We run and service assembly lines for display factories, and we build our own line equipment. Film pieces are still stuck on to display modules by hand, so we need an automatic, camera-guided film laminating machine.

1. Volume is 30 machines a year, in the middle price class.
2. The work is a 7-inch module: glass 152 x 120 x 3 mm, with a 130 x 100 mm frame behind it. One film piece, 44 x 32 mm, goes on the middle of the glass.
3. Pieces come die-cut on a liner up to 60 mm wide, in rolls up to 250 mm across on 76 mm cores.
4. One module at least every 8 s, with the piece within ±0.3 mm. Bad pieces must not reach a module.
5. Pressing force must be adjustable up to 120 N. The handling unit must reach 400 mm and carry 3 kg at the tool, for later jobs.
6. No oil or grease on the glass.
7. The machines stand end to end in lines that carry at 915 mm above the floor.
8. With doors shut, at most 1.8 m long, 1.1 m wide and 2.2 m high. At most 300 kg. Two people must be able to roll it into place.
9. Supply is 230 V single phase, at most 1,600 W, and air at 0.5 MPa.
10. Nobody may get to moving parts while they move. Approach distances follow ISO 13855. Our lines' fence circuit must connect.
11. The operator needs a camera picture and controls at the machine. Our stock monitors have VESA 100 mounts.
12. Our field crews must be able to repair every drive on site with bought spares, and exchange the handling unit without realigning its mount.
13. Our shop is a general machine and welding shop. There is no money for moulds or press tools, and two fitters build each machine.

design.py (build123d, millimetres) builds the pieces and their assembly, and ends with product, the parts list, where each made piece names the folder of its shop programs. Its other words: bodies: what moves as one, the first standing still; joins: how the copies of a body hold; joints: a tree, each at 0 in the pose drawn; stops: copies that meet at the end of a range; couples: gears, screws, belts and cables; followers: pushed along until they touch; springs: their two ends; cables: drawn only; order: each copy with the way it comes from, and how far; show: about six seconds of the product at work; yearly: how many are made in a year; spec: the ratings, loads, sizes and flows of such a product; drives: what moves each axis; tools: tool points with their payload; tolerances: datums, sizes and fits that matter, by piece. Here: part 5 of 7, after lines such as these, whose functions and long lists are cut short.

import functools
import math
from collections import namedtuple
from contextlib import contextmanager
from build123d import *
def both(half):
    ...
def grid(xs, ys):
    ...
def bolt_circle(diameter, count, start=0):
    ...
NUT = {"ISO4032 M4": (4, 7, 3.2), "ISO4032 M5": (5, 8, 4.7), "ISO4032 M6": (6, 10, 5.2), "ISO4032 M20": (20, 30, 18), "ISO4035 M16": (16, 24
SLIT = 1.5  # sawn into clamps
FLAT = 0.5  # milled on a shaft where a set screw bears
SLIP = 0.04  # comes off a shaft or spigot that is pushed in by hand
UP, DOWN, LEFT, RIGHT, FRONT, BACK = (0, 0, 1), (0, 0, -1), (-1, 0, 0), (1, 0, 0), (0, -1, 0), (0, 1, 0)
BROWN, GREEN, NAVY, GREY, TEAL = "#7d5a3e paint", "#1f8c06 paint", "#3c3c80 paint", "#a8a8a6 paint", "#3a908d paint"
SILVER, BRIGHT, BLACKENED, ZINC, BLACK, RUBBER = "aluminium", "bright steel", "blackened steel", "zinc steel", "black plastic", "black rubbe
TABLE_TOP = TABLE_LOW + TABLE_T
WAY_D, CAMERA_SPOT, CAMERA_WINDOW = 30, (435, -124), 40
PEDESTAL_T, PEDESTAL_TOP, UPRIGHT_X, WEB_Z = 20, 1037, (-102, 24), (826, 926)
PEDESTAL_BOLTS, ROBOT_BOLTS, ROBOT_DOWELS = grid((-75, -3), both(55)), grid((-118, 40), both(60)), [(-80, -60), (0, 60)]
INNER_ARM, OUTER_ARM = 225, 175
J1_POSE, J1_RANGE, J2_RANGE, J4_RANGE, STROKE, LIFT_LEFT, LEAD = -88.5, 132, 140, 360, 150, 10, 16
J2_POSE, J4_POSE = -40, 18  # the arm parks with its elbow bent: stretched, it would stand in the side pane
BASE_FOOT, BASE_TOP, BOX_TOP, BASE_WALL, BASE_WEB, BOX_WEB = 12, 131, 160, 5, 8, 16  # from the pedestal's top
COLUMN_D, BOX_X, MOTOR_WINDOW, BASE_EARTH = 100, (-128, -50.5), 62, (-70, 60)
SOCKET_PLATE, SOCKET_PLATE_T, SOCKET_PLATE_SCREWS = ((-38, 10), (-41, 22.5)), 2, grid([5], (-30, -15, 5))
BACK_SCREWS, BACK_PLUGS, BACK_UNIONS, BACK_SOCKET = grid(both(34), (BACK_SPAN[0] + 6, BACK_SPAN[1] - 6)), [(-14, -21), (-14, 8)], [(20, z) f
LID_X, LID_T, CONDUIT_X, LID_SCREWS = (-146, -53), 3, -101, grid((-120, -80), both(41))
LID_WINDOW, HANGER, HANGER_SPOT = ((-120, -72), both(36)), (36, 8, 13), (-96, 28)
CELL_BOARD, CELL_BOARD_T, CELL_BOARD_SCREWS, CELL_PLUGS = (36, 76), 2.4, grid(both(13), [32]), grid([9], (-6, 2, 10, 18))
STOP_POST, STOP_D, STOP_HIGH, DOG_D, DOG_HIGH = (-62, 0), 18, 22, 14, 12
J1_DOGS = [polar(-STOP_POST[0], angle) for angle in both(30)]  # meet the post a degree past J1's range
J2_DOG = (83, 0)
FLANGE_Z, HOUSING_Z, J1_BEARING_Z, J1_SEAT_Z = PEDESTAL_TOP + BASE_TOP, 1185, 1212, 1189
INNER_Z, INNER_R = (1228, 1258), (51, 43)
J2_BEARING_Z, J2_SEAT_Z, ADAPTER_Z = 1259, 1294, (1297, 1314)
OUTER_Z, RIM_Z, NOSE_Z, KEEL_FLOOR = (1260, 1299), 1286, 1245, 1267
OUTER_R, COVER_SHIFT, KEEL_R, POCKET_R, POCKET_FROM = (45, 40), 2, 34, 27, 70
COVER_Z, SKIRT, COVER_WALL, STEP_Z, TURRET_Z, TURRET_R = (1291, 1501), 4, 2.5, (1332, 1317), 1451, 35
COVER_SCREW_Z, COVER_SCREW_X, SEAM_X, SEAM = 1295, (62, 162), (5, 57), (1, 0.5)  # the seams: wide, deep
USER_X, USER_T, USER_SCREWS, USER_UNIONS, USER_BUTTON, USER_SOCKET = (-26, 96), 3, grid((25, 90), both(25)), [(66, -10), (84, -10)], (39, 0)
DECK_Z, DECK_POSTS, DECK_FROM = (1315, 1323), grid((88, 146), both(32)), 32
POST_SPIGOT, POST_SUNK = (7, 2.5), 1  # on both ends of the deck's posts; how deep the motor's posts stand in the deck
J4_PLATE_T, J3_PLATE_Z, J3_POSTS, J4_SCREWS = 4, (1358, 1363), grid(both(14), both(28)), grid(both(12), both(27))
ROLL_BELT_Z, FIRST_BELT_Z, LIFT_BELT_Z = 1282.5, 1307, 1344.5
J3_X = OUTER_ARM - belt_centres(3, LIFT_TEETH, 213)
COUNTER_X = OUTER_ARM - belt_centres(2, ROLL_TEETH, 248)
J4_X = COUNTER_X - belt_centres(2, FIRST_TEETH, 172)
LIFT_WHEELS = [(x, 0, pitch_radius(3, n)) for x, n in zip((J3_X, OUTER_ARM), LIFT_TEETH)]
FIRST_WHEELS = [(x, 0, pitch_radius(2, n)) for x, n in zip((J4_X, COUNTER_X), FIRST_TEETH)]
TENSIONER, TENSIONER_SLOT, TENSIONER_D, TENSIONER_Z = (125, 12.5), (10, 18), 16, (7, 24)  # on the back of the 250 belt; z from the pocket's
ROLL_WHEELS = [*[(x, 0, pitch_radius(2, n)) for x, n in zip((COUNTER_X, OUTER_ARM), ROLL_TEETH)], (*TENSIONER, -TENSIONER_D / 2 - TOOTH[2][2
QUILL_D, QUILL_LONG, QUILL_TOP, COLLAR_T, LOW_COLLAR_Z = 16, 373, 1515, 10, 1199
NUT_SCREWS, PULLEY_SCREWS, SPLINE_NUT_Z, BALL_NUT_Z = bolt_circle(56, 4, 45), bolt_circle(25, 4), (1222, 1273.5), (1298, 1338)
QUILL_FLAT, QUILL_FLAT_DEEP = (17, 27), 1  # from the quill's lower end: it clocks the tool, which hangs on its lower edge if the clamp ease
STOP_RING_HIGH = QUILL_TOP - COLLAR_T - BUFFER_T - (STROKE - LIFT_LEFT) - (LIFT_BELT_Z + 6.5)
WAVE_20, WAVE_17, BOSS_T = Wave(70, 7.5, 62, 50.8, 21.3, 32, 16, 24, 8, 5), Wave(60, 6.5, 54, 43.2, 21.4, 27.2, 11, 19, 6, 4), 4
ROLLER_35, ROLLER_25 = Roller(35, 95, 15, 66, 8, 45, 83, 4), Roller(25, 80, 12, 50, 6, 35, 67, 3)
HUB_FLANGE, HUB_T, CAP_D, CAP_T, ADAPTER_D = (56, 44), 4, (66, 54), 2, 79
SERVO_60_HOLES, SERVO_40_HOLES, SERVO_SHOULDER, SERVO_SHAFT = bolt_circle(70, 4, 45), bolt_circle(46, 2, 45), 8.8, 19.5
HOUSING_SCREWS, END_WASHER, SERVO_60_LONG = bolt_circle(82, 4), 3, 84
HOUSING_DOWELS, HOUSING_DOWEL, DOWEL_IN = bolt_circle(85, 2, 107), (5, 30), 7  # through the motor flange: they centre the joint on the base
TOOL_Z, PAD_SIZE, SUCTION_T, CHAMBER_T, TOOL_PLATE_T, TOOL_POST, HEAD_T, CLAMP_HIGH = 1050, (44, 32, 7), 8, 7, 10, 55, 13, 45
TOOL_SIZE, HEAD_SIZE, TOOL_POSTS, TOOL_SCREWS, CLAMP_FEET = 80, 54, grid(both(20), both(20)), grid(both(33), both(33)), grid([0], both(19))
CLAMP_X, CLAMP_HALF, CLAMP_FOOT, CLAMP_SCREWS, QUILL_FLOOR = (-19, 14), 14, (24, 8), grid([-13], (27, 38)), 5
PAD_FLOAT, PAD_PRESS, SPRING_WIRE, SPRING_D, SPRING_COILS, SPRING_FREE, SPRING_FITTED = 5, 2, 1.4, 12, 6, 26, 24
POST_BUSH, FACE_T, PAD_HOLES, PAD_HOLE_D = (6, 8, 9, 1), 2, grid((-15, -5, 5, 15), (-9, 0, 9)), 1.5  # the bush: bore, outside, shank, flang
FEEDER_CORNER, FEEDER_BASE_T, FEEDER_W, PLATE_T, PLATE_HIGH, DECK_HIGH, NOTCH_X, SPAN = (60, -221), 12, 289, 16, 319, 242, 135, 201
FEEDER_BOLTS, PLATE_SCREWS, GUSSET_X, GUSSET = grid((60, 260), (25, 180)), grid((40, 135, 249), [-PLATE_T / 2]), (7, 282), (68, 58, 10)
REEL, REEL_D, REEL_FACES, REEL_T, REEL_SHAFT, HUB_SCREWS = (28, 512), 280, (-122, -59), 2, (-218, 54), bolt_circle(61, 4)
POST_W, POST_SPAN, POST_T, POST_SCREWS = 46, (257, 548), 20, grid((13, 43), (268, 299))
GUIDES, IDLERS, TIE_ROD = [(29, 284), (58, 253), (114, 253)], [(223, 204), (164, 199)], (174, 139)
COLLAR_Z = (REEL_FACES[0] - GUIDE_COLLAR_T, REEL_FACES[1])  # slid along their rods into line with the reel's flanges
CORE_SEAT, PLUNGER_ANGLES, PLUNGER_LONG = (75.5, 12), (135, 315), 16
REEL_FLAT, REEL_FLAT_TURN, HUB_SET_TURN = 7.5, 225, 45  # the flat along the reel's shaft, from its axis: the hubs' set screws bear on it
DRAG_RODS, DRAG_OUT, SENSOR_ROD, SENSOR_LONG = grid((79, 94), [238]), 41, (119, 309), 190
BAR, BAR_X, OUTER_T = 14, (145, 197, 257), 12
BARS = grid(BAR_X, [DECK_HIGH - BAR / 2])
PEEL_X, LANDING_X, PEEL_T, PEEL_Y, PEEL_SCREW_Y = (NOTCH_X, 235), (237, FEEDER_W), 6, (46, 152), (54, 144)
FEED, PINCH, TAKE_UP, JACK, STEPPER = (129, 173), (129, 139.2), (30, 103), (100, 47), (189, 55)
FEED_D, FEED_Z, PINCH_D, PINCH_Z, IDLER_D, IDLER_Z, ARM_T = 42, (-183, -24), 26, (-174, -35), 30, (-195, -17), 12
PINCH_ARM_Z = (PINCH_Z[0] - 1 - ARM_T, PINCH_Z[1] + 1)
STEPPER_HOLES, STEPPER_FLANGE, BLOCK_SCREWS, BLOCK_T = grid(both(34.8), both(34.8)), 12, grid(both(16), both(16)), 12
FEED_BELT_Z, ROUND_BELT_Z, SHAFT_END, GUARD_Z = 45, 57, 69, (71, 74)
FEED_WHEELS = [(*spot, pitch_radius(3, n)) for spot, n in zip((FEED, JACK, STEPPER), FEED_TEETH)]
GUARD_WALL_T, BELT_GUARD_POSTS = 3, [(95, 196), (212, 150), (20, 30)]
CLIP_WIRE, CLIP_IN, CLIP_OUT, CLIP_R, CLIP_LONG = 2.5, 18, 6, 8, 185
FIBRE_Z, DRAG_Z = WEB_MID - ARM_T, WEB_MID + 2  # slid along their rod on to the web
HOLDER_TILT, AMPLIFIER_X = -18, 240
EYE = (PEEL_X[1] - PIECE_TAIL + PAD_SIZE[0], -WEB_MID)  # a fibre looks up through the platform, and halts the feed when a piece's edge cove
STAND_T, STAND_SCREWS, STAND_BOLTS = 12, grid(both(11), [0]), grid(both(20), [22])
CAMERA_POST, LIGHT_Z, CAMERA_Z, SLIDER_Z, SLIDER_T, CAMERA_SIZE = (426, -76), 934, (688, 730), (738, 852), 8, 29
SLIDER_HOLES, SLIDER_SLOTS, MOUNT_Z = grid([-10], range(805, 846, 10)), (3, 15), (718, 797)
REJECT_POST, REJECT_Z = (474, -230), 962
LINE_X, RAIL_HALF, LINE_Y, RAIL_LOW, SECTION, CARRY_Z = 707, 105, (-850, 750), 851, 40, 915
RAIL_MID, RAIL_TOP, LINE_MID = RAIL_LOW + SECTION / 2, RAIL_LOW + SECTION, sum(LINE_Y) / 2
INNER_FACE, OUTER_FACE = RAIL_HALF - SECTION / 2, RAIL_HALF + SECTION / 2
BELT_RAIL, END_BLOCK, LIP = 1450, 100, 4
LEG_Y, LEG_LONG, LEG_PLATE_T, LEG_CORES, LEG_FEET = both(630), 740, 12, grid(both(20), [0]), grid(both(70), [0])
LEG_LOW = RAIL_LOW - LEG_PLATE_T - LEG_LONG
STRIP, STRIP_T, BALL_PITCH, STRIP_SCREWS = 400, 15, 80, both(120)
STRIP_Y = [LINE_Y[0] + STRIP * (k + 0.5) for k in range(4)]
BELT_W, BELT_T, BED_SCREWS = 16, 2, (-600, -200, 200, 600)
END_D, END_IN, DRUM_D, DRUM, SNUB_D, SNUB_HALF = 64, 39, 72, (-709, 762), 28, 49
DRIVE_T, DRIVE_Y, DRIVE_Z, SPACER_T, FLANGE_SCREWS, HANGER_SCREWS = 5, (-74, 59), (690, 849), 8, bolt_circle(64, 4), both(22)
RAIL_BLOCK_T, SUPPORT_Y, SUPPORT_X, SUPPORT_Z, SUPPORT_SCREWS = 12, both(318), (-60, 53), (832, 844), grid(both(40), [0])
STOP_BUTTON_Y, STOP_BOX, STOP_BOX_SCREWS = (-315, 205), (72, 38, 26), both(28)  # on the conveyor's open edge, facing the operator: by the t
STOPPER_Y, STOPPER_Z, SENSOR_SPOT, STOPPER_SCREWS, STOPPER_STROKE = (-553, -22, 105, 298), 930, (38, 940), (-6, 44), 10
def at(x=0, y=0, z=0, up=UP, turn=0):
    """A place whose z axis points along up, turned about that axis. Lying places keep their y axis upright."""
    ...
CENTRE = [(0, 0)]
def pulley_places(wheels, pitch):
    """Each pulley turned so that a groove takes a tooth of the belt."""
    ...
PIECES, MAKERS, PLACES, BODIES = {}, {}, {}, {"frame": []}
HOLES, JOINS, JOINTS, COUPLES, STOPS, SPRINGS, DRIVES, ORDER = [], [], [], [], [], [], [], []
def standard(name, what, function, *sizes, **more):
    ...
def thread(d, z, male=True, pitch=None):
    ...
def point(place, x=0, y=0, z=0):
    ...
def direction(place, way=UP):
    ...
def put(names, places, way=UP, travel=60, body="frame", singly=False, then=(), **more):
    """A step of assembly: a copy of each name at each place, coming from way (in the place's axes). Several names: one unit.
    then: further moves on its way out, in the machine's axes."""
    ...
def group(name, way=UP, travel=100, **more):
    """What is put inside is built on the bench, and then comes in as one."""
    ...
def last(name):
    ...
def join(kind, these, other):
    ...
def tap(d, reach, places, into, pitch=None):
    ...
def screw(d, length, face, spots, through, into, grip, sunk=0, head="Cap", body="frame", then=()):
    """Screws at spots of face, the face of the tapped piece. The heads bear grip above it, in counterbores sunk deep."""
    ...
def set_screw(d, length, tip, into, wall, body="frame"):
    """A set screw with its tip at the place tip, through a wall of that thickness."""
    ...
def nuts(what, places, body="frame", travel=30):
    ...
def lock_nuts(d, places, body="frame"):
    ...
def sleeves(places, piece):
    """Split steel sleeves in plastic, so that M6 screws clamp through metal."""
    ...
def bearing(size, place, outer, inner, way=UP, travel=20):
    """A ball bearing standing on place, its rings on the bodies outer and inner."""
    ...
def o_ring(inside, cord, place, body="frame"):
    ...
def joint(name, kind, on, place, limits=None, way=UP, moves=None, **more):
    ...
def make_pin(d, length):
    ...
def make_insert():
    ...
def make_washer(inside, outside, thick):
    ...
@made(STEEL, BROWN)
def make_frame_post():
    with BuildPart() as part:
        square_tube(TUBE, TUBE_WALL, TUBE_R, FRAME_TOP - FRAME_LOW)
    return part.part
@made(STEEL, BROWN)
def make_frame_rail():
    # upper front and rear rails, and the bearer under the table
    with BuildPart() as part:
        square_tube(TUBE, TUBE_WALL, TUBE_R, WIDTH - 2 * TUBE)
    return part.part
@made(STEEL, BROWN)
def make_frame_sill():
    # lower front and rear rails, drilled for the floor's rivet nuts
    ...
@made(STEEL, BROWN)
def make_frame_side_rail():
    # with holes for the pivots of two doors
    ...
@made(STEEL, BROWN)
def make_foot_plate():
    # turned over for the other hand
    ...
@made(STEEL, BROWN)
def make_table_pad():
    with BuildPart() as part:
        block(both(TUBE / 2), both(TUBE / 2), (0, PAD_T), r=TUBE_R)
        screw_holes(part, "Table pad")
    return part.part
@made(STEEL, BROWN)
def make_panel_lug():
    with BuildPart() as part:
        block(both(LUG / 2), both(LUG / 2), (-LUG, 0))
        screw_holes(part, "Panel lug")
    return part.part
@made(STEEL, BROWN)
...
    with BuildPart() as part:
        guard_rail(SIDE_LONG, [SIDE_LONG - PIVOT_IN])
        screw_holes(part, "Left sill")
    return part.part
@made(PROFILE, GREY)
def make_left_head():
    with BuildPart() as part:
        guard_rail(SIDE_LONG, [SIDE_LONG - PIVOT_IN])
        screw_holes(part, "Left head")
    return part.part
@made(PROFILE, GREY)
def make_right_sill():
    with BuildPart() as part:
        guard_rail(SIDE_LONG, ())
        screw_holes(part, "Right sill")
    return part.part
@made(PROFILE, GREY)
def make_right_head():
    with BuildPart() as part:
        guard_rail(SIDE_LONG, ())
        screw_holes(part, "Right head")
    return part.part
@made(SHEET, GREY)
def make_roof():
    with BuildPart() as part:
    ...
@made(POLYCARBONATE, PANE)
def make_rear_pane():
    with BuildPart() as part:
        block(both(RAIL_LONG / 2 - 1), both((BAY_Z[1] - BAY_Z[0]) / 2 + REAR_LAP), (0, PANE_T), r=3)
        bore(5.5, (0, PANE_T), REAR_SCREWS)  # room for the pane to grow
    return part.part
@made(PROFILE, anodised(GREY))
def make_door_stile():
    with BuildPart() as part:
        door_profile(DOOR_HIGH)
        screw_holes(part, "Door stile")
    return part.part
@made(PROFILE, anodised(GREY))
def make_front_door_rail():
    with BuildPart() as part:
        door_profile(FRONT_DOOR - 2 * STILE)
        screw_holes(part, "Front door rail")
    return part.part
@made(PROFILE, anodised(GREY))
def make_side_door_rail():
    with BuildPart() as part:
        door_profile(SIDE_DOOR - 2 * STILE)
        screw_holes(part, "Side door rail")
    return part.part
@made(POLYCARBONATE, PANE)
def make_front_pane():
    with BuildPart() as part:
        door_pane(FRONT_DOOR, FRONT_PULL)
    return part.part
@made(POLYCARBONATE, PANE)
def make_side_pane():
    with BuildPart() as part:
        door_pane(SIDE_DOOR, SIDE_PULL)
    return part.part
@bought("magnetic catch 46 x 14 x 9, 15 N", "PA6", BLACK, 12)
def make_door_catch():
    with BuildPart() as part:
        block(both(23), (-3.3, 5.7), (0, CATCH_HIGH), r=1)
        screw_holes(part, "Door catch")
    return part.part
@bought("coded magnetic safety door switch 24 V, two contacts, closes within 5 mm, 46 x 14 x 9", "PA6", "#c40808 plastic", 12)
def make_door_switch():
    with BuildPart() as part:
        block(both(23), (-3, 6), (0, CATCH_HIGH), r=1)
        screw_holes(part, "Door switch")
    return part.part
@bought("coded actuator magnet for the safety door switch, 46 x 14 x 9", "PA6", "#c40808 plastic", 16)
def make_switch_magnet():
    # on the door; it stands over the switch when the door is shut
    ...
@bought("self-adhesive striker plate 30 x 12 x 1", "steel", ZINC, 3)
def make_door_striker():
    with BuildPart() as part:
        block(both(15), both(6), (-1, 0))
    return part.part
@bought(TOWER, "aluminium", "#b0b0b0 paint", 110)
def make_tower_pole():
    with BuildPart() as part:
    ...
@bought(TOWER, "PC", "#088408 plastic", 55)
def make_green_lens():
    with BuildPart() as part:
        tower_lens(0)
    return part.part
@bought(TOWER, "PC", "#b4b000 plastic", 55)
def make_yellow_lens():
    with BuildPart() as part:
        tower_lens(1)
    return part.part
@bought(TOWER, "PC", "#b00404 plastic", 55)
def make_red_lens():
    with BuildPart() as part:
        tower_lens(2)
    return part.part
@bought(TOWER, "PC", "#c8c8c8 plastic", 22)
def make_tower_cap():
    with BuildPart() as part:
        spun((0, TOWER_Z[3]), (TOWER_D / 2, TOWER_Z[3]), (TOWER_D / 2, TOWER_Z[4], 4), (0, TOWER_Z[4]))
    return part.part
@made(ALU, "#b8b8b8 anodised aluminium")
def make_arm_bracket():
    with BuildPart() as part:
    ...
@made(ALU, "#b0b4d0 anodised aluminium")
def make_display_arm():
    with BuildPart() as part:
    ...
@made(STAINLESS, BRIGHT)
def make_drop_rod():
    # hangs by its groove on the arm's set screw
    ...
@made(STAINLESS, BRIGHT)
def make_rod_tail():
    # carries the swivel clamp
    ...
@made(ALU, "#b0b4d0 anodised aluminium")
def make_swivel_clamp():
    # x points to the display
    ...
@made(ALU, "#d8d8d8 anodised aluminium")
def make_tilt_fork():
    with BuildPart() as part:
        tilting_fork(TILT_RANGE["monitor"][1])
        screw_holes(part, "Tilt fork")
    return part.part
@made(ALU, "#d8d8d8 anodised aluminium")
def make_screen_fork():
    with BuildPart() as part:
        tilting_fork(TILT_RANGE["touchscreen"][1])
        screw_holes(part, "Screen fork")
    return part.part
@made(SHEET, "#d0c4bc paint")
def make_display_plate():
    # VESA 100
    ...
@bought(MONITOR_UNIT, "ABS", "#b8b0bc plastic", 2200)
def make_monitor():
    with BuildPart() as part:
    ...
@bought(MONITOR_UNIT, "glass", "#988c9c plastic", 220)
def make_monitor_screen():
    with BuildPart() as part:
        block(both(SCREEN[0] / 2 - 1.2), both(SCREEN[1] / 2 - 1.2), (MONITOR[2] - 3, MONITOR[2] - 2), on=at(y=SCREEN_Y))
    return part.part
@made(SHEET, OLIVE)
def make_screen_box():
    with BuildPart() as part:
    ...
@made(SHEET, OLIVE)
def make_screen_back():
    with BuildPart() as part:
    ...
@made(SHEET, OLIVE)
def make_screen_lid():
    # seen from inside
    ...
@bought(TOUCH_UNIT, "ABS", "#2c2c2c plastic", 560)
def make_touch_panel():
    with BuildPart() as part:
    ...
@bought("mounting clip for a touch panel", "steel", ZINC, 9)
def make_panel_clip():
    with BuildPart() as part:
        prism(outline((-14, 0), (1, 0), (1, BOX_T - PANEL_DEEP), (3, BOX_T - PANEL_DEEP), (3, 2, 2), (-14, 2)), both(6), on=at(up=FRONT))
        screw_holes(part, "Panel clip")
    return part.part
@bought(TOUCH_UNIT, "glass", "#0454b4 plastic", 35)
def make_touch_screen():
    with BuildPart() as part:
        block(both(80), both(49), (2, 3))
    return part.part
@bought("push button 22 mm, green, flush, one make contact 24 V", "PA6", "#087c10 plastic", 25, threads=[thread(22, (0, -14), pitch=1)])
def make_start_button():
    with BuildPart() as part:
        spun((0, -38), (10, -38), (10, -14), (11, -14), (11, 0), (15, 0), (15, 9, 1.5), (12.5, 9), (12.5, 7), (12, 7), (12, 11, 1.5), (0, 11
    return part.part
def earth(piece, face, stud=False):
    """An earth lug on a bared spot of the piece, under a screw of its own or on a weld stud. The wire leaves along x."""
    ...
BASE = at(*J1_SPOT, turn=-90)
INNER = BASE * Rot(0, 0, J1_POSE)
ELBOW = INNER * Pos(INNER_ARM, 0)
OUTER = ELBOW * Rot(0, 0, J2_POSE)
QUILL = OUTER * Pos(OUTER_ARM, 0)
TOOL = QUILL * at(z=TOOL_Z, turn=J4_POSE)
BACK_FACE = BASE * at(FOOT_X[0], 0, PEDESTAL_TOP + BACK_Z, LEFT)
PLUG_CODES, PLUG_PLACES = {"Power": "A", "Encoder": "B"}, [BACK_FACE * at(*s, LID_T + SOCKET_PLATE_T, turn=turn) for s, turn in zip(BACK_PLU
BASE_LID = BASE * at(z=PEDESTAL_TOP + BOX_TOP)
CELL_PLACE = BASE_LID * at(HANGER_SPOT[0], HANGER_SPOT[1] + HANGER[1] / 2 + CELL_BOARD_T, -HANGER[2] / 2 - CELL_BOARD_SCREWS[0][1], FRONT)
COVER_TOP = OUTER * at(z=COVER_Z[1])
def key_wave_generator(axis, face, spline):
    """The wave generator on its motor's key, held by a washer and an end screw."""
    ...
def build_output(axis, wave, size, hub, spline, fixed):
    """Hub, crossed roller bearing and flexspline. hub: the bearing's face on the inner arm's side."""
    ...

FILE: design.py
def fit_sockets(face, plate, unions, socket, body):
    put("Air union", [face * Pos(*s) for s in unions], body=body)
    lock_nuts(12, [face * at(*s, -LID_T, DOWN, 90 * (body == "frame")) for s in unions], body)
    put("Signal socket", face * Pos(*socket), body=body)
    screw(3, 6, face * Pos(*socket), grid(both(16.65), [0]), "Signal socket", plate, 1, head="Button", body=body)


def build_shoulder():
    flange, spline = BASE * at(z=FLANGE_Z), BASE * at(z=J1_SEAT_Z, up=DOWN)
    put("Robot base", BASE * at(z=PEDESTAL_TOP))
    earth("Robot base", BASE * at(*BASE_EARTH, PEDESTAL_TOP + BASE_FOOT, turn=180))
    dowel = standard("Housing dowel", "ISO2338 {}x{}".format(*HOUSING_DOWEL), make_pin, *HOUSING_DOWEL)
    join("press", put(dowel, [flange * Pos(*s, -DOWEL_IN) for s in HOUSING_DOWELS]), "Robot base-1")
    with group("J1 drive", UP, 130):
        put("J1 motor flange", flange)
        o_ring(53, 1.5, flange * at(z=0.6, up=DOWN))
        put(["J1 motor", "J1 rotor"], flange, DOWN, body=["frame", "J1 rotor"])
        screw(4, 12, flange * at(up=DOWN), SERVO_60_HOLES, "J1 motor", "J1 motor flange", 7)
        key_wave_generator("J1", flange, spline)
    o_ring(73, 1.5, BASE * at(z=HOUSING_Z - 0.6))
    with group("J1 housing"):
        put("J1 housing", BASE * at(z=HOUSING_Z))
        put("J1 circular spline", spline)
        screw(3, 14, spline, bolt_circle(WAVE_20.circle, 12), "J1 circular spline", "J1 housing", WAVE_20.wide)
    screw(4, 40, flange, HOUSING_SCREWS, ("J1 housing", "J1 motor flange"), "Robot base", 33, sunk=11)
    with group("J1 output"):
        build_output("J1", WAVE_20, ROLLER_35, INNER * at(z=J1_BEARING_Z + ROLLER_35.wide, up=DOWN), spline, "frame")
    screw(4, 18, BASE * at(z=J1_BEARING_Z), bolt_circle(ROLLER_35.outer, 8, 22.5), "J1 bearing outer ring", "J1 housing", 10.6, sunk=4.4)
    with group("connector plate", BACK, 40):
        put("Connector plate", BACK_FACE)
        put("Socket plate", BACK_FACE * Pos(0, 0, LID_T))
        screw(3, 6, BACK_FACE * Pos(0, 0, LID_T), SOCKET_PLATE_SCREWS, "Socket plate", "Connector plate", SOCKET_PLATE_T, head="Button")
        for (kind, coding), place in zip(PLUG_CODES.items(), PLUG_PLACES):
            put(standard(f"{kind} socket", f"circular panel socket M20, 19 poles 250 V 7.5 A, keyed {coding}", make_round_socket, material="aluminium", finish=TEAL, grams=18,
                         threads=[thread(20, (0, -12), pitch=1), thread(22, (5, 16), pitch=1)]), place)
        lock_nuts(20, [BACK_FACE * at(*s, 0, DOWN, 90) for s in BACK_PLUGS])
        fit_sockets(BACK_FACE * Pos(0, 0, LID_T), "Connector plate", BACK_UNIONS, BACK_SOCKET, "frame")
    screw(3, 8, BACK_FACE, BACK_SCREWS, "Connector plate", "Robot base", LID_T, head="Button")
    with group("base lid"):
        lid = BASE_LID * Pos(0, 0, LID_T)
        put("Base lid", BASE_LID)
        put("Conduit fitting", lid * Pos(CONDUIT_X, 0))
        lock_nuts(32, BASE_LID * at(CONDUIT_X, 0, 0, DOWN, 90))
        put("Board hanger", BASE_LID * Pos(*HANGER_SPOT), DOWN)
        screw(3, 14, BASE_LID * at(*HANGER_SPOT, 0, DOWN), grid(both(6), [0]), "Board hanger", "Base lid", HANGER[2] - 2, sunk=2)
        put("Backup board", CELL_PLACE, DOWN)
        screw(3, 8, CELL_PLACE * at(z=CELL_BOARD_T, up=DOWN, turn=180), CELL_BOARD_SCREWS, "Backup board", "Board hanger", CELL_BOARD_T, head="Button")
    put("Stop sleeve", lid * Pos(*STOP_POST))
    screw(8, 40, BASE_LID, [STOP_POST], ("Stop sleeve", "Base lid"), "Robot base", LID_T + STOP_HIGH, head="Button")
    screw(3, 8, BASE_LID, LID_SCREWS, "Base lid", "Robot base", LID_T, head="Button")


def build_elbow():
    spline, face = OUTER * at(z=J2_SEAT_Z), OUTER * at(z=ADAPTER_Z[1], up=DOWN)
    put("Outer arm", OUTER * at(z=OUTER_Z[1]), body="outer arm")
    keel = OUTER * at(*J2_DOG, KEEL_FLOOR)
    put("Stop dog", OUTER * at(*J2_DOG, OUTER_Z[0], DOWN), travel=15, body="outer arm")
    screw(6, 25, keel * at(up=DOWN), CENTRE, ("Stop dog", "Outer arm"), None, KEEL_FLOOR - OUTER_Z[0] + DOG_HIGH, body="outer arm")
    nuts("ISO4032 M6", keel * at(turn=90), "outer arm", 40)
    put("J2 circular spline", spline, body="outer arm")
    screw(3, 12, spline, bolt_circle(WAVE_17.circle, 12), "J2 circular spline", "Outer arm", WAVE_17.wide, body="outer arm")
    with group("J2 output", DOWN):
        build_output("J2", WAVE_17, ROLLER_25, OUTER * at(z=J2_BEARING_Z), spline, "outer arm")
    screw(3, 14, OUTER * at(z=J2_BEARING_Z + ROLLER_25.wide, up=DOWN), bolt_circle(ROLLER_25.outer, 6), "J2 bearing outer ring", "Outer arm", 8.7, sunk=3.3, body="outer arm")
    o_ring(WAVE_17.d, 1, OUTER * at(z=ADAPTER_Z[0] + 0.4), "outer arm")
    with group("J2 drive"):
        put("J2 motor flange", OUTER * at(z=ADAPTER_Z[0]), body="outer arm")
        o_ring(53, 1.5, OUTER * at(z=ADAPTER_Z[1] - 0.6), "outer arm")
        put(["J2 motor", "J2 rotor"], face, DOWN, body=["outer arm", "J2 rotor"])
        key_wave_generator("J2", face, spline)
    screw(4, 35, OUTER * at(z=ADAPTER_Z[0]), SERVO_60_HOLES, ("J2 motor", "J2 motor flange"), "Outer arm", ADAPTER_Z[1] - ADAPTER_Z[0] + 7, body="outer arm")


def fix_pulley(name, place, hub_z, body, way=UP, shaft=8, wall=4, d=3, flats=None):
    """A pulley on its shaft, with two set screws at a right angle. flats: the place of a shaft that has flats for them."""
    put(name, place, way, body=body)
    hub, sunk = place * Pos(0, 0, hub_z), FLAT * (flats is not None)
    hub = Location(hub.position, flats.orientation) if sunk else hub
    for angle in (0, 90):
        set_screw(d, 4, hub * Rot(0, 0, angle) * at(shaft / 2 - sunk, up=RIGHT), name, wall + sunk, body)


def build_small_drive(axis, plate, x, plate_z, pulley, place, wall):
    face = OUTER * at(x, 0, plate_z[1], DOWN)
    put(plate, OUTER * at(x, 0, plate_z[0]), body="outer arm")
    put([f"{axis} motor", f"{axis} rotor"], face, DOWN, body=["outer arm", f"{axis} rotor"])
    screw(4, 10, OUTER * at(x, 0, plate_z[1]), SERVO_40_HOLES, f"{axis} motor", plate, 5, body="outer arm")
    fix_pulley(pulley, place, 10, f"{axis} rotor", DOWN, wall=wall, flats=face)


def build_wrist():
    arm, deck, nose = "outer arm", OUTER * at(z=DECK_Z[1]), QUILL * at(z=NOSE_Z, up=DOWN)
    lift, first, second = (OUTER * at(z=z) for z in (LIFT_BELT_Z, FIRST_BELT_Z, ROLL_BELT_Z))
    lift_at, first_at, second_at = ([belt * p for p in pulley_places(*drive)] for belt, drive in ((lift, (LIFT_WHEELS, 3)), (first, (FIRST_WHEELS, 2)), (second, (ROLL_WHEELS, 2))))
    put(["Spline nut ring", "Spline nut"], nose, body=[arm, "spline nut"])
    screw(4, 14, nose, NUT_SCREWS, "Spline nut ring", "Outer arm", 6, head="Button", body=arm)
    put("Roll pulley", second_at[1], body="spline nut")
    screw(3, 25, second_at[1] * Pos(0, 0, -9), PULLEY_SCREWS, "Roll pulley", "Spline nut", 18, body="spline nut")
    lower = bearing("686", OUTER * at(COUNTER_X, 0, KEEL_FLOOR, DOWN), arm, "countershaft", DOWN)
    join("press", lower[:1], "Outer arm-1")
    with group("countershaft"):
        shaft, = put("Countershaft", OUTER * at(COUNTER_X, 0, KEEL_FLOOR), body="countershaft")
        fix_pulley("Counter pulley", first_at[1], -11, "countershaft", flats=OUTER)
        fix_pulley("Counter pinion", second_at[0], -11.8, "countershaft", DOWN, flats=OUTER)
        upper = bearing("686", OUTER * at(COUNTER_X, 0, DECK_Z[0]), arm, "countershaft")
        join("press", upper[1:], shaft)
    join("press", lower[1:], shaft)  # an anvil backs the inner ring through the hole in the keel
    floor = OUTER * at(*TENSIONER, KEEL_FLOOR)
    with group("tensioner"):
        post, = put("Tensioner post", floor, body=arm)
        with group("tensioner roller"):
            roller, = put("Tensioner roller", floor, body="tensioner")
            rings = [bearing("686", floor * at(z=z - 5 * way[2], up=way), "tensioner", arm) for z, way in zip(TENSIONER_Z, (DOWN, UP))]
    join("press", [outer for outer, _ in rings], roller)
    join("press", [inner for _, inner in rings], post)
    screw(4, 8, floor * at(up=DOWN), CENTRE, (), "Tensioner post", 4, head="Button", body=arm)
    joint("tensioner", "hinge", arm, floor * Pos(0, 0, TENSIONER_Z[0]))
    put("Second roll belt", second, body=arm, in_place="threaded")
    put("First roll belt", first, body=arm)  # over the countershaft, before the deck shuts it in
    put("Deck post", [OUTER * at(*s, OUTER_Z[1]) for s in DECK_POSTS], body=arm)
    put("Motor deck", OUTER * at(z=DECK_Z[0]), body=arm)
    tapped = OUTER_Z[1] - POST_SPIGOT[1] - 1
    screw(4, 35, OUTER * at(z=tapped), DECK_POSTS, "Motor deck", "Outer arm", DECK_Z[1] - tapped, body=arm)
    with group("J4 drive", path=[direction(OUTER, (3.5, 0, 0)), (0, 0, 100)]):  # down into the slack belt, then drawn back
        build_small_drive("J4", "Roll motor plate", J4_X, (DECK_Z[1], DECK_Z[1] + J4_PLATE_T), "Roll motor pulley", first_at[0], 4)
    screw(4, 10, deck * Pos(J4_X, 0), J4_SCREWS, (), "Motor deck", J4_PLATE_T, body=arm, then=[(0, 0, 120)])
    put(["Ball nut ring", "Ball nut"], QUILL * at(z=DECK_Z[1]), body=[arm, "ball nut"])
    screw(4, 14, QUILL * at(z=DECK_Z[1]), NUT_SCREWS, "Ball nut ring", "Motor deck", 6, head="Button", body=arm)
    put("Lift pulley", lift_at[1], body="ball nut")
    put("Stop ring", lift_at[1] * Pos(0, 0, 6.5), body="ball nut")
    screw(3, 25, lift_at[1] * Pos(0, 0, -6.5), PULLEY_SCREWS, ("Lift pulley", "Stop ring"), "Ball nut", 19, sunk=STOP_RING_HIGH - 6, body="ball nut")
    put("Motor post", [deck * Pos(J3_X + x, y) for x, y in J3_POSTS], body=arm)
    with group("J3 drive"):
        build_small_drive("J3", "Lift motor plate", J3_X, J3_PLATE_Z, "Lift motor pulley", lift_at[0], 5)
    put("Lift belt", lift, body=arm, in_place="threaded")
    screw(4, 45, deck * Pos(J3_X, 0), J3_POSTS, (), "Motor deck", J3_PLATE_Z[1] - DECK_Z[1], body=arm)
    put("Quill", QUILL * at(z=QUILL_TOP, turn=J4_POSE), DOWN, QUILL_LONG, "quill")  # from below: its races run out at the top


def pinch_screw(length, face, piece, grip, sunk, jaw):
    """An M4 screw across the slit of a clamp on the quill, into the jaw beyond it."""
    screw(4, length, face, CENTRE, piece, None, grip, sunk=sunk, body="quill")
    tap(4, jaw, [face], piece)


def fit_cover():
    arm, plate = "outer arm", COVER_TOP * Pos(0, 0, USER_T)
    lean = math.asin((OUTER_R[0] - OUTER_R[1]) / (OUTER_ARM - COVER_SHIFT))
    with group("cover", UP, 260):
        cover, = put("Robot cover", OUTER * at(z=COVER_Z[0]), body=arm)
        join("press", put(standard("Cover insert", "INSERT M3x4", make_insert), [COVER_TOP * Pos(*s) for s in USER_SCREWS], body=arm), cover)  # melted in
        put("User plate", COVER_TOP, body=arm)
        screw(3, 8, COVER_TOP, USER_SCREWS, "User plate", None, USER_T, head="Button", body=arm)
        fit_sockets(plate, "User plate", USER_UNIONS, USER_SOCKET, arm)
        put("Brake button", plate * Pos(*USER_BUTTON), body=arm)
        lock_nuts(16, COVER_TOP * at(*USER_BUTTON, 0, DOWN), arm)
        put("Conduit elbow", plate, body=arm)
        lock_nuts(32, COVER_TOP * at(up=DOWN), arm)
    for side, way in ((-1, FRONT), (1, BACK)):
        flank = OUTER * at(COVER_SHIFT, 0, COVER_SCREW_Z, turn=-side * math.degrees(lean)) * at(0, side * OUTER_R[0], 0, way)
        screw(3, 12, flank, [(-side * x, 0) for x in COVER_SCREW_X], "Robot cover", "Outer arm", SKIRT, head="Button", body=arm)
    screw(3, 8, OUTER * at(COVER_SHIFT - OUTER_R[0], 0, COVER_SCREW_Z, LEFT), CENTRE, "Robot cover", "Outer arm", SKIRT, head="Button", body=arm)
    for end, collar in (("upper", QUILL * at(z=QUILL_TOP, up=DOWN)), ("lower", QUILL * at(z=LOW_COLLAR_Z))):
        with group(f"{end} stop collar", direction(collar, DOWN), 80):
            clamp = put("Stop collar", collar, body="quill")
            join("glue", put("Stop buffer", collar * Pos(0, 0, COLLAR_T), body="quill"), clamp[0])
            pinch_screw(12, collar * at(-11.5, -SLIT / 2, COLLAR_T / 2, BACK), "Stop collar", 4.5, 10, 12)
        join("clamp", clamp, "Quill-1")


def build_tool():
    suction = TOOL * Pos(0, 0, PAD_SIZE[2])
    chamber = suction * Pos(0, 0, SUCTION_T)
    plate = chamber * Pos(0, 0, CHAMBER_T)
    posts = plate * Pos(0, 0, TOOL_PLATE_T)
    head = posts * Pos(0, 0, TOOL_POST)
    clamp = head * Pos(0, 0, HEAD_T)
    spring_seats = [head * Pos(*s, -POST_BUSH[3] - SPRING_FITTED) for s in TOOL_POSTS]
    with group("tool", DOWN, 70):
        put("Tool plate", plate, body="pad")
        guides = put("Tool post", [posts * Pos(*s) for s in TOOL_POSTS], body="pad")
        springs = put("Pad spring", spring_seats, body="pad")
        with group("tool head"):
            holder, = put("Tool head", head, body="quill")
            bushes = put("Post bush", [head * Pos(*s) for s in TOOL_POSTS], DOWN, body="quill")
            join("press", bushes, holder)
        screw(4, 12, posts * at(up=DOWN), TOOL_POSTS, "Tool plate", "Tool post", 5.5, sunk=4.5, body="pad")  # tightened with the posts in their bushes
        washer = standard("Post washer", "large washer ISO 7093 for M3, 9 x 0.8", make_washer, 3.2, 9, 0.8, material="steel", finish=ZINC, grams=0.4)
        washers = put(washer, [clamp * Pos(*s) for s in TOOL_POSTS], body="pad")
        screw(3, 8, clamp, TOOL_POSTS, (), "Tool post", 0.8, head="Button", body="pad")
        put("Chamber plate", chamber, DOWN, body="pad")
        put("Vacuum fitting", plate, travel=15, body="pad", then=[direction(plate, (60, 0, 0))])
        tap(5, CHAMBER_T, [plate], "Chamber plate")
        o_ring(53, 1.5, chamber * at(z=-0.6, up=DOWN), "pad")
        sole, = put("Suction plate", suction, DOWN, body="pad")
        join("glue", put("Suction face", TOOL, DOWN, body="pad"), sole)
        screw(4, 20, chamber, TOOL_SCREWS, ("Tool plate", "Chamber plate"), "Suction plate", 12.5, sunk=4.5, body="pad")
        join("clamp", put("Tool clamp", clamp, body="quill"), "Quill-1")
        screw(4, 16, clamp, CLAMP_FEET, "Tool clamp", "Tool head", CLAMP_FOOT[1], body="quill")
        for x, z in CLAMP_SCREWS:
            pinch_screw(20, clamp * at(x, -SLIT / 2, z, BACK), "Tool clamp", 10, 5, CLAMP_HALF)
    flat = QUILL_D / 2 - QUILL_FLAT_DEEP
    set_screw(6, 6, head * at(flat, 0, QUILL_FLOOR + sum(QUILL_FLAT) / 2, RIGHT), "Tool clamp", CLAMP_X[1] - flat, "quill")
    SPRINGS.extend({"copy": spring, "from": ["pad", point(low)], "to": ["quill", point(low, z=SPRING_FITTED)]} for spring, low in zip(springs, spring_seats))
    STOPS.extend([{"joint": "pad", "at": 0, "between": [washers[0], holder]}, {"joint": "pad", "at": PAD_FLOAT, "between": [guides[0], bushes[0]]}])

def build_robot():
    arm = "inner arm"
    with group("robot", path=[(0, 0, 10), (600, 0, 0)]):
        build_shoulder()
        with group("inner arm"):
            put("Inner arm", INNER * at(z=INNER_Z[0]), body=arm)
            under = INNER * at(z=INNER_Z[0], up=DOWN)
            put("Stop sleeve", [under * Pos(*s) for s in J1_DOGS], travel=15, body=arm)
            screw(8, 40, under, J1_DOGS, "Stop sleeve", "Inner arm", STOP_HIGH, head="Button", body=arm)
        screw(4, 30, INNER * at(z=INNER_Z[0] - 1), bolt_circle(ROLLER_35.inner, 8), ("Inner arm", "J1 hub"), "J1 bearing inner ring", 22, sunk=7, body=arm)
        with group("outer arm"):
            build_elbow()
            build_wrist()
            fit_cover()
        screw(3, 30, ELBOW * at(z=J2_BEARING_Z, up=DOWN), bolt_circle(ROLLER_25.inner, 6), ("Inner arm", "J2 hub"), "J2 bearing inner ring", 23, sunk=6, body=arm)
        for name, face in (("Shoulder cap", INNER * at(z=INNER_Z[1] - CAP_T)), ("Elbow cap", OUTER * at(z=INNER_Z[0] + CAP_T, up=DOWN))):
            put(name, face, body=arm)
            screw(4, 10, face, CENTRE, name, "Inner arm", CAP_T, head="Button", body=arm)
        build_tool()
    for bolts, out in ((ROBOT_BOLTS[:2], [(0, 60, 0), (0, 0, 700)]), (ROBOT_BOLTS[2:], [(0, -60, 0), (0, 0, 700)])):
        screw(8, 25, BASE * at(z=PEDESTAL_TOP), bolts, "Robot base", "Pedestal top", BASE_FOOT - 2, sunk=2, then=out)
    for (kind, coding), place in zip(PLUG_CODES.items(), PLUG_PLACES):
        put(standard(f"{kind} plug", f"circular angle plug M22, 19 poles 250 V 7.5 A, keyed {coding}, with cable clamp", make_round_plug, material="aluminium", finish=TEAL, grams=35,
                     threads=[thread(22, (7, 16), False, 1)]), place, travel=15, then=[(300, 0, 0)])
    joint("J1", "hinge", "frame", BASE * at(z=J1_BEARING_Z), (-J1_RANGE - J1_POSE, J1_RANGE - J1_POSE), moves=arm)
    joint("J2", "hinge", arm, OUTER * at(z=J2_BEARING_Z), (-J2_RANGE - J2_POSE, J2_RANGE - J2_POSE), moves="outer arm")
    joint("J4", "hinge", "outer arm", QUILL * at(z=NOSE_Z), both(J4_RANGE), moves="spline nut")
    joint("J3", "slide", "spline nut", QUILL * at(z=NOSE_Z), (LIFT_LEFT - STROKE, LIFT_LEFT), moves="quill")
    joint("pad", "slide", "quill", PLACES["Post bush"][0], (0, PAD_FLOAT))
    joint("J1 rotor", "hinge", "frame", BASE * at(z=FLANGE_Z))
    for name, x in (("J2 rotor", 0), ("J3 rotor", J3_X), ("J4 rotor", J4_X), ("countershaft", COUNTER_X), ("ball nut", OUTER_ARM)):
        joint(name, "hinge", "outer arm", OUTER * at(x, 0, DECK_Z[0]))
    STOPS.extend([{"joint": "J3", "at": LIFT_LEFT, "between": ["Stop buffer-2", "Spline nut-1"]},
                  {"joint": "J3", "at": LIFT_LEFT - STROKE, "between": ["Stop buffer-1", "Stop ring-1"]}])
    COUPLES.extend([
        *[{"follows": f"{j} rotor", "drive": j, "ratio": ratio, "between": [f"{j} wave generator-1", f"{j} flexspline-1"], "unit": True} for j, ratio in (("J1", -50), ("J2", 50))],
        {"follows": "ball nut", "drive": "J3", "ratio": -360 / LEAD, "between": ["Ball nut-1", "Quill-1"], "unit": True},  # it turns with J4 as well
        {"follows": "J3 rotor", "drive": "ball nut", "between": ["Lift motor pulley-1", "Lift pulley-1"], "belt": "Lift belt-1"},
        {"follows": "countershaft", "drive": "J4", "between": ["Counter pinion-1", "Roll pulley-1"], "belt": "Second roll belt-1"},
        {"follows": "tensioner", "drive": "J4", "between": ["Tensioner roller-1", "Roll pulley-1"], "belt": "Second roll belt-1", "crossed": True},  # on the belt's back
        {"follows": "J4 rotor", "drive": "countershaft", "between": ["Roll motor pulley-1", "Counter pulley-1"], "belt": "First roll belt-1"}])
    DRIVES.extend([
        {"joint": "J1", "by": ["J1 motor-1", "J1 rotor-1"], "rated": 25, "peak": 56, "speed": 500},
        {"joint": "J2", "by": ["J2 motor-1", "J2 rotor-1"], "rated": 16, "peak": 34, "speed": 600},
        {"joint": "J3", "by": ["J3 motor-1", "J3 rotor-1"], "rated": 120, "peak": 350, "speed": 1100, "brake": True, "with": "J4"},
        {"joint": "J4", "by": ["J4 motor-1", "J4 rotor-1"], "rated": 3, "peak": 6, "speed": 1600, "brake": True}])


# ======================================================================== Assembly: feeder, camera and reject stands
FEEDER_FLOOR = at(*FEEDER_CORNER, TABLE_TOP + FEEDER_BASE_T)
FEEDER = FEEDER_FLOOR * at(up=FRONT)


def fit_roller(name, spot, z, body, axle=None):
    """A tube on two ball bearings; an axle of its own goes in before them."""
    tube, = put(name, FEEDER * Pos(*spot), body=body)
    if axle:
        put(axle, FEEDER * Pos(*spot), travel=170)
    ends = [bearing("6800", FEEDER * at(*spot, z[0] + 5, DOWN), body, "frame"), bearing("6800", FEEDER * Pos(*spot, z[1] - 5), body, "frame")]
    join("press", [outer for outer, _ in ends], tube)
    if axle:
        join("press", [inner for _, inner in ends], last(axle))
    joint(body, "hinge", "frame", FEEDER * Pos(*spot, z[1]))


def fit_shaft(name, spot, body, seats, travel=90, turn=0):
    """The first bearing (size, place, housing) goes into its seat, then the shaft from the web side, against an anvil on the inner ring.
    A second bearing follows, pressed on by both rings at once."""
    rings = [bearing(*seats[0][:2], "frame", body)]
    shaft, = put(name, FEEDER * at(*spot, turn=turn), DOWN, travel, body)
    rings += [bearing(size, place, "frame", body, travel=SHAFT_END) for size, place, _ in seats[1:]]
    for (outer, inner), (_, _, housing) in zip(rings, seats):
        join("press", [outer], housing)
        join("press", [inner], shaft)
    joint(body, "hinge", "frame", FEEDER * Pos(*spot))
    return shaft


def build_feeder_frame():
    put("Feeder base", FEEDER_FLOOR)
    put("Feeder plate", FEEDER, BACK)
    put("Feeder gusset", [FEEDER_FLOOR * at(x, up=RIGHT) for x in GUSSET_X], BACK)
    under = FEEDER_FLOOR * at(up=DOWN)
    screw(6, 16, under, [(x, -y) for x, y in PLATE_SCREWS], "Feeder base", "Feeder plate", 5, sunk=7)
    screw(5, 16, under, grid(GUSSET_X, [-30]), "Feeder base", "Feeder gusset", 6, sunk=6)
    screw(5, 20, FEEDER, grid(GUSSET_X, [38]), "Feeder plate", "Feeder gusset", 10, sunk=6)
    put(["Stepper motor", "Stepper shaft"], FEEDER * Pos(*STEPPER), DOWN, 70, ["frame", "stepper"])
    flange = FEEDER * Pos(*STEPPER, -STEPPER_FLANGE)
    screw(6, 30, flange, STEPPER_HOLES, "Stepper motor", None, STEPPER_FLANGE + 9, sunk=7)
    nuts("ISO4032 M6", [flange * at(*s, 0, DOWN) for s in STEPPER_HOLES], travel=120)
    put("Cross bar", [FEEDER * Pos(*s) for s in BARS], DOWN)
    screw(5, 20, FEEDER, BARS, "Feeder plate", "Cross bar", 10, sunk=6)
    join("glue", put("Drag rod", [FEEDER * Pos(*s) for s in DRAG_RODS], DOWN), "Feeder plate-1")  # retaining compound


def build_web_path():
    rods = put("Guide rod", [FEEDER * Pos(*s) for s in [*GUIDES, *IDLERS, TIE_ROD]], DOWN)
    screw(5, 20, FEEDER, [*GUIDES, *IDLERS, TIE_ROD], "Feeder plate", "Guide rod", 10, sunk=6)
    for bush, axle in zip(put("Rod bush", [FEEDER * Pos(*s) for s in GUIDES + IDLERS], DOWN, 220), rods):
        join("glue", [bush], axle)  # retaining compound
    for z in COLLAR_Z[::-1]:
        put("Guide collar", [FEEDER * Pos(*s, z) for s in GUIDES], DOWN, 200)
        for spot in GUIDES:
            set_screw(4, 10, FEEDER * Pos(*spot) * at(0, 5, z + 6, BACK), "Guide collar", 11)
    for k, spot in enumerate(IDLERS):
        with group(f"idler {k + 1}", BACK, 230):
            fit_roller("Idler roller", spot, IDLER_Z, f"idler {k + 1}")
    put("Rod cap", [FEEDER * Pos(*s) for s in IDLERS], DOWN)
    with group("pinch", BACK, 230):
        fit_roller("Pinch roller", PINCH, PINCH_Z, "pinch roller", "Pinch axle")
        put("Pinch shim", [FEEDER * at(*PINCH, z, way) for z, way in zip(PINCH_Z, (DOWN, UP))])
        for z in PINCH_ARM_Z:
            put("Pinch arm", FEEDER * Pos(0, 0, z), FRONT)
            tip = FEEDER * at(PINCH[0], PINCH[1] - 5, z + ARM_T / 2, FRONT)
            put("Thumb screw", tip)
            tap(5, 9, [tip * Pos(0, 0, 11)], "Pinch arm")
    for z in PINCH_ARM_Z:
        set_screw(5, 6, FEEDER * at(TIE_ROD[0] + 5, TIE_ROD[1], z + ARM_T / 2, RIGHT), "Pinch arm", 6)
    shaft = fit_shaft("Feed shaft", FEED, "feed", [("6001", FEEDER * at(*FEED, 8, DOWN), "Feeder plate-1")])
    join("glue", put("Feed sleeve", FEEDER * Pos(*FEED), DOWN, 200, "feed"), shaft)
    outer, inner = bearing("6001", FEEDER * at(*FEED, -SPAN, DOWN), "frame", "feed")
    join("press", [inner], shaft)
    join("press", [outer], put("Outer plate", FEEDER * Pos(0, 0, -SPAN), DOWN)[0])
    back = FEEDER * at(z=-SPAN, up=DOWN)
    screw(5, 16, back, [(x, -y) for x, y in BARS], "Outer plate", "Cross bar", 6, sunk=6)
    screw(5, 16, back, [(TIE_ROD[0], -TIE_ROD[1])], "Outer plate", "Guide rod", 6, sunk=6)
    screw(5, 12, back, [(x, -y) for x, y in GUIDES], (), "Guide rod", 0)
    screw(5, 12, back, [(x, -y) for x, y in IDLERS], "Rod cap", "Guide rod", CAP_T)
    deck = FEEDER_FLOOR * Pos(0, 0, DECK_HIGH)
    put("Peel blade", deck)
    with group("platform"):
        put("Landing platform", deck)
        eye = deck * at(*EYE, 0, DOWN)
        with group("platform fibre", DOWN, 20):
            put("Fibre sensor", eye * Pos(0, 0, 50 - PEEL_T + 1.5))
            put("Nut M4", eye, DOWN, 20)
        tap(4, PEEL_T, [eye], "Landing platform")
    for name, xs in (("Peel blade", BAR_X[:2]), ("Landing platform", BAR_X[2:])):
        screw(4, 10, deck, grid(xs, PEEL_SCREW_Y), name, "Cross bar", 3.5, sunk=2.5, head="Button")
    amplifier = deck * Pos(AMPLIFIER_X, SPAN + OUTER_T / 2)
    put("Fibre amplifier", amplifier)
    screw(3, 25, amplifier, grid(both(7), [0]), "Fibre amplifier", "Outer plate", 19, sunk=3)


def build_feed_drive():
    jack = fit_shaft("Jack shaft", JACK, "jack shaft", [("698", FEEDER * at(*JACK, 6, DOWN), "Feeder plate-1")], 80)
    with group("bearing block", FRONT, SHAFT_END):  # pressed on by the inner ring: the shaft centres the block before it is screwed down
        housing, = put("Bearing block", FEEDER * Pos(*JACK, PLATE_T))
        outer, inner = bearing("698", FEEDER * Pos(*JACK, PLATE_T + BLOCK_T - 6), "frame", "jack shaft")
        join("press", [outer], housing)
    join("press", [inner], jack)
    screw(4, 16, FEEDER * Pos(*JACK, PLATE_T), BLOCK_SCREWS, "Bearing block", "Feeder plate", 7.5, sunk=4.5)
    shaft = fit_shaft("Take up shaft", TAKE_UP, "take-up", [("6900", FEEDER * at(*TAKE_UP, 6, DOWN), "Feeder plate-1"), ("6900", FEEDER * Pos(*TAKE_UP, PLATE_T - 6), "Feeder plate-1")])
    clip, = put("Liner clip", FEEDER * Pos(*TAKE_UP, -SPAN), DOWN, 200, "liner clip")
    joint("liner clip", "slide", "take-up", FEEDER * Pos(*TAKE_UP, -SPAN), (0, CLIP_LONG + 2), DOWN, comes_out=True, holds_by=[clip, shaft])
    belt = FEEDER * Pos(0, 0, FEED_BELT_Z)
    for name, place, body, d in zip(("Feed pulley", "Jack pulley", "Stepper pulley"), pulley_places(FEED_WHEELS, 3), ("feed", "jack shaft", "stepper"), (12 - SLIP / 2, 8 - SLIP / 2, 14)):
        fix_pulley(name, belt * place, -11, body, shaft=d, wall=5, d=4)
    joint("stepper", "hinge", "frame", FEEDER * Pos(*STEPPER))
    put("Feed belt", belt, in_place="threaded")
    for name, spot, body, d in (("Driving pulley", JACK, "jack shaft", 8), ("Driven pulley", TAKE_UP, "take-up", 10)):
        fix_pulley(name, FEEDER * Pos(*spot, ROUND_BELT_Z), 8, body, shaft=d - SLIP / 2, wall=5, d=4)
    put("Round belt", FEEDER * Pos(0, 0, ROUND_BELT_Z), in_place="threaded")
    put("Belt guard post", [FEEDER * Pos(*s) for s in BELT_GUARD_POSTS])
    screw(4, 20, FEEDER * at(z=PLATE_T, up=DOWN), [(x, -y) for x, y in BELT_GUARD_POSTS], "Feeder plate", "Belt guard post", 11, sunk=5)
    with group("belt guard", FRONT, 70):
        join("glue", put("Belt guard wall", FEEDER), put("Belt guard face", FEEDER)[0])
    screw(4, 10, FEEDER * Pos(0, 0, GUARD_Z[0]), BELT_GUARD_POSTS, "Belt guard face", "Belt guard post", GUARD_Z[1] - GUARD_Z[0], head="Button")
    COUPLES.extend([{"follows": "stepper", "drive": "feed", "between": ["Stepper pulley-1", "Feed pulley-1"], "belt": "Feed belt-1"},
                    {"follows": "jack shaft", "drive": "feed", "between": ["Jack pulley-1", "Feed pulley-1"], "belt": "Feed belt-1"},
                    {"follows": "take-up", "drive": "jack shaft", "between": ["Driven pulley-1", "Driving pulley-1"], "belt": "Round belt-1"},
                    {"follows": "pinch roller", "drive": "feed", "between": ["Pinch roller-1", "Feed sleeve-1"], "friction": True}])
    DRIVES.append({"joint": "feed", "by": ["Stepper motor-1", "Stepper shaft-1"], "rated": 4, "peak": 6, "speed": 410})  # what the 10 mm belt carries


def build_reel():
    face = PLATE_T + POST_T
    put("Reel post", FEEDER * Pos(0, 0, PLATE_T))
    screw(6, 25, FEEDER * Pos(0, 0, PLATE_T), POST_SCREWS, "Reel post", "Feeder plate", 13, sunk=7)
    fit_shaft("Reel shaft", REEL, "reel", [("6903", FEEDER * at(*REEL, PLATE_T + 7, DOWN), "Reel post-1"), ("6903", FEEDER * Pos(*REEL, face - 8), "Reel post-1")], turn=REEL_FLAT_TURN)
    JOINTS[-1]["holds_by"] = ["Reel brake-1", "Reel shaft-1"]
    brake = FEEDER * Pos(*REEL, face)
    put("Reel brake", brake)
    sleeves([brake * Pos(0, -21)], "Reel brake")
    screw(6, 20, brake, [(0, -21)], "Reel brake", "Reel post", 10, sunk=6)
    screw(4, 25, brake * at(SLIT / 2, 18, 8, LEFT), CENTRE, "Reel brake", None, 13, sunk=6)
    tap(4, 12, [brake * at(SLIT / 2, 18, 8, LEFT)], "Reel brake")
    for z, outward in zip(REEL_FACES[::-1], (UP, DOWN)):
        side = FEEDER * at(*REEL, z, outward, outward[2] * REEL_FLAT_TURN - HUB_SET_TURN)
        with group(f"reel side {1 + (outward == DOWN)}", BACK, 200):
            put("Reel hub", side, body="reel")
            rim = [side * Rot(0, 0, angle) * at(CORE_SEAT[0] / 2, 0, -CORE_SEAT[1] / 2, RIGHT) for angle in PLUNGER_ANGLES]
            put("Core plunger", rim, travel=20, body="reel")
            tap(8, PLUNGER_LONG, rim, "Reel hub")
            put("Reel flange", side, body="reel")
            screw(4, 10, side, HUB_SCREWS, "Reel flange", "Reel hub", REEL_T, head="Button", body="reel")
        set_screw(6, 12, side * Rot(0, 0, HUB_SET_TURN) * at(REEL_FLAT, 0, 11, RIGHT), "Reel hub", 24 - REEL_FLAT, "reel")


def fit_web_sensor():
    put("Sensor rod", FEEDER * Pos(*SENSOR_ROD), DOWN)
    screw(4, 20, FEEDER, [SENSOR_ROD], "Feeder plate", "Sensor rod", 11, sunk=5)
    drag, holder = (FEEDER * at(*SENSOR_ROD, z, turn=HOLDER_TILT) for z in (DRAG_Z, FIBRE_Z))
    with group("drag", BACK, 110):
        put("Drag arm", drag)
        put("Drag leaf", drag * at(0, -16, ARM_T / 2, FRONT))
        screw(3, 6, drag * at(0, -16, ARM_T / 2, FRONT), grid((8, 17), [0]), "Drag leaf", "Drag arm", 0.5, head="Button")
    put("Fibre holder", holder, DOWN, 80)
    put("Fibre sensor", holder * at(40, 22.5, ARM_T / 2, BACK))
    tap(4, 12.5, [holder * at(40, 22.5, ARM_T / 2, BACK)], "Fibre holder")
    for place, name in ((drag, "Drag arm"), (holder, "Fibre holder")):
        set_screw(4, 10, place * at(-4, 0, ARM_T / 2, LEFT), name, 6)


def build_feeder():
    with group("feeder", path=[(0, 0, 60), (110, 0, 0), (0, 0, 1000)]):
        build_feeder_frame()
        build_web_path()
        build_feed_drive()
        fit_web_sensor()
        build_reel()
    screw(6, 25, FEEDER_FLOOR * at(z=-FEEDER_BASE_T), FEEDER_BOLTS, "Feeder base", "Table", FEEDER_BASE_T, then=[(0, 240, 0), (0, 0, 1100)])


def build_stand(post, spot, top, top_place, top_z):
    put("Stand foot", at(*spot, TABLE_TOP))
    put(post, at(*spot, 0, FRONT), BACK)
    screw(5, 16, at(*spot, TABLE_TOP + STAND_T, DOWN), STAND_SCREWS, "Stand foot", post, 6, sunk=6)
    put(top, at(*top_place, top_z))
    screw(4, 12, at(*spot, top_z), STAND_SCREWS, top, post, 3.5, sunk=4.5)

def build_stands():
    slider = at(CAMERA_POST[0], CAMERA_POST[1] - STAND_T / 2, 0, FRONT)
    mount = slider * Pos(CAMERA_SPOT[0] - CAMERA_POST[0], 0, SLIDER_T)
    PIECES["Camera"]["threads"] = [thread(25.4, (10, 0), False, 0.794)]  # C-mount
    with group("camera stand"):
        build_stand("Camera post", CAMERA_POST, "Light plate", CAMERA_SPOT, LIGHT_Z)
        put("Ring light", at(*CAMERA_SPOT, LIGHT_Z + SLIDER_T))
        screw(4, 16, at(*CAMERA_SPOT, LIGHT_Z + SLIDER_T, DOWN), bolt_circle(90, 4, 45), "Light plate", "Ring light", SLIDER_T)
        with group("camera", FRONT, 80):
            put("Camera", at(*CAMERA_SPOT, CAMERA_Z[1]))
            put("Lens", at(*CAMERA_SPOT, CAMERA_Z[1] + 10))
            put("Camera mount", mount, DOWN)
            screw(3, 20, at(CAMERA_SPOT[0], CAMERA_SPOT[1] + CAMERA_SIZE / 2, MOUNT_Z[0] + 6, BACK), grid(both(9), [0]), "Camera mount", "Camera", 15.5, sunk=4)
            put("Camera slider", slider, DOWN)
            screw(3, 14, mount * at(0, MOUNT_Z[1] - 10, 0, DOWN), grid(both(6), [0]), (), "Camera mount", SLIDER_T)
        for spot in SLIDER_HOLES[::4]:
            screw(4, 20, slider * at(*spot, 0, DOWN), CENTRE, (), "Camera slider", STAND_T)
        tap(4, SLIDER_T, [slider * at(*s, 0, DOWN) for s in SLIDER_HOLES[1:4]], "Camera slider")
    with group("reject stand"):
        build_stand("Reject post", REJECT_POST, "Reject plate", REJECT_POST, REJECT_Z)
    for spot, out in ((CAMERA_POST, ()), (REJECT_POST, [(0, 0, 60), (500, 0, 0)])):
        screw(6, 25, at(*spot, TABLE_TOP), STAND_BOLTS, "Stand foot", "Table", STAND_T, then=out)


# ======================================================================== Assembly: conveyor
LINE = at(LINE_X)
# The faces of the rails that carry slot nuts; on each, x runs along the conveyor
BALL_TOP, BALL_UNDER = LINE * at(-RAIL_HALF, 0, RAIL_TOP, turn=90), LINE * at(-RAIL_HALF, 0, RAIL_LOW, DOWN, -90)
BALL_OUTER, BELT_TOP = LINE * at(-OUTER_FACE, 0, RAIL_MID, LEFT, 180), LINE * at(RAIL_HALF, 0, RAIL_TOP, turn=90)
BELT_INNER, BELT_OUTER = LINE * at(INNER_FACE, 0, RAIL_MID, LEFT, 180), LINE * at(OUTER_FACE, 0, RAIL_MID, RIGHT)
STRIP_NUTS = [y + s for y in STRIP_Y for s in STRIP_SCREWS]
BED_NUTS, END_NUTS = [LINE_MID + s for s in BED_SCREWS], (LINE_Y[0] + END_BLOCK - 12, LINE_Y[1] - END_BLOCK + 12)
HANGER_NUTS, STOPPER_NUTS = [DRUM[0] + s for s in HANGER_SCREWS], [y + s for y in STOPPER_Y for s in STOPPER_SCREWS]
BUTTON_NUTS = [y + s for y in STOP_BUTTON_Y for s in STOP_BOX_SCREWS]


def slide_nuts(face, ys):
    for y in sorted(ys):
        put("Slot nut", face * Pos(y, 0), RIGHT, LINE_Y[1] + 20 - y)


def slot_screws(face, ys, through, grip, sunk=0):
    """M6 screws that reach 10 into a rail's slot."""
    screw(6, grip + 10, face, grid(ys, [0]), through, None, grip, sunk)


def build_legs():
    for k, y in enumerate(LEG_Y):
        low, head = LINE * at(0, y, LEG_LOW), LINE * at(0, y, RAIL_LOW)
        with group(f"leg {k + 1}", DOWN, 60):
            put("Conveyor leg", low)
            put("Leg foot plate", low, DOWN)
            screw(8, 20, low * at(up=DOWN), LEG_CORES, "Leg foot plate", "Conveyor leg", 3.5, sunk=8.5)
            put("Leg head plate", head)
            screw(8, 20, head * Pos(0, 0, -LEG_PLATE_T), LEG_CORES, "Leg head plate", "Conveyor leg", 3.5, sunk=8.5)
            put("Leg block", head * Pos(INNER_FACE, 0))
            screw(5, 16, head * at(INNER_FACE - RAIL_BLOCK_T / 2, up=DOWN), grid([0], both(12)), "Leg head plate", "Leg block", 6, sunk=6)
            for n, (x, _) in enumerate(LEG_FEET):
                with group(f"conveyor foot {2 * k + n + 1}", DOWN, 50):
                    put("Conveyor foot", LINE * at(x, y))  # screwed down to the floor
                    nuts("ISO4035 M16", low * Pos(x, 0, -LEG_PLATE_T - NUT["ISO4035 M16"][2]), travel=50)
                tap(16, LEG_PLATE_T, [low * Pos(x, 0)], "Leg foot plate")


def build_rails():
    put("Ball rail", LINE * at(-RAIL_HALF, LINE_Y[0], RAIL_MID, BACK))
    for face, ys in ((BALL_TOP, STRIP_NUTS), (BALL_UNDER, LEG_Y), (BALL_OUTER, SUPPORT_Y)):
        slide_nuts(face, ys)
    build_legs()
    slot_screws(BALL_UNDER, LEG_Y, "Leg head plate", 6, 6)
    put("Belt rail", LINE * at(RAIL_HALF, LINE_MID - BELT_RAIL / 2, RAIL_MID, BACK), BACK)
    for face, ys in ((BELT_TOP, [*BED_NUTS, *END_NUTS]), (BELT_INNER, [*LEG_Y, *SUPPORT_Y, *HANGER_NUTS]), (BELT_OUTER, STOPPER_NUTS + BUTTON_NUTS)):
        slide_nuts(face, ys)
    slot_screws(BELT_INNER, LEG_Y, "Leg block", 6, 6)
    for y in STRIP_Y:
        strip, = put("Ball strip", LINE * at(-RAIL_HALF, y, RAIL_TOP))
        join("press", put("Ball unit", [LINE * at(-RAIL_HALF, y + BALL_PITCH * k, RAIL_TOP + STRIP_T) for k in range(-2, 3)]), strip)
    slot_screws(BALL_TOP, STRIP_NUTS, "Ball strip", 6, STRIP_T - 6)
    put("Belt bed", LINE * at(RAIL_HALF, LINE_MID, RAIL_TOP))
    sleeves([BELT_TOP * Pos(y, 0) for y in BED_NUTS], "Belt bed")
    slot_screws(BELT_TOP, BED_NUTS, "Belt bed", 10, 12)
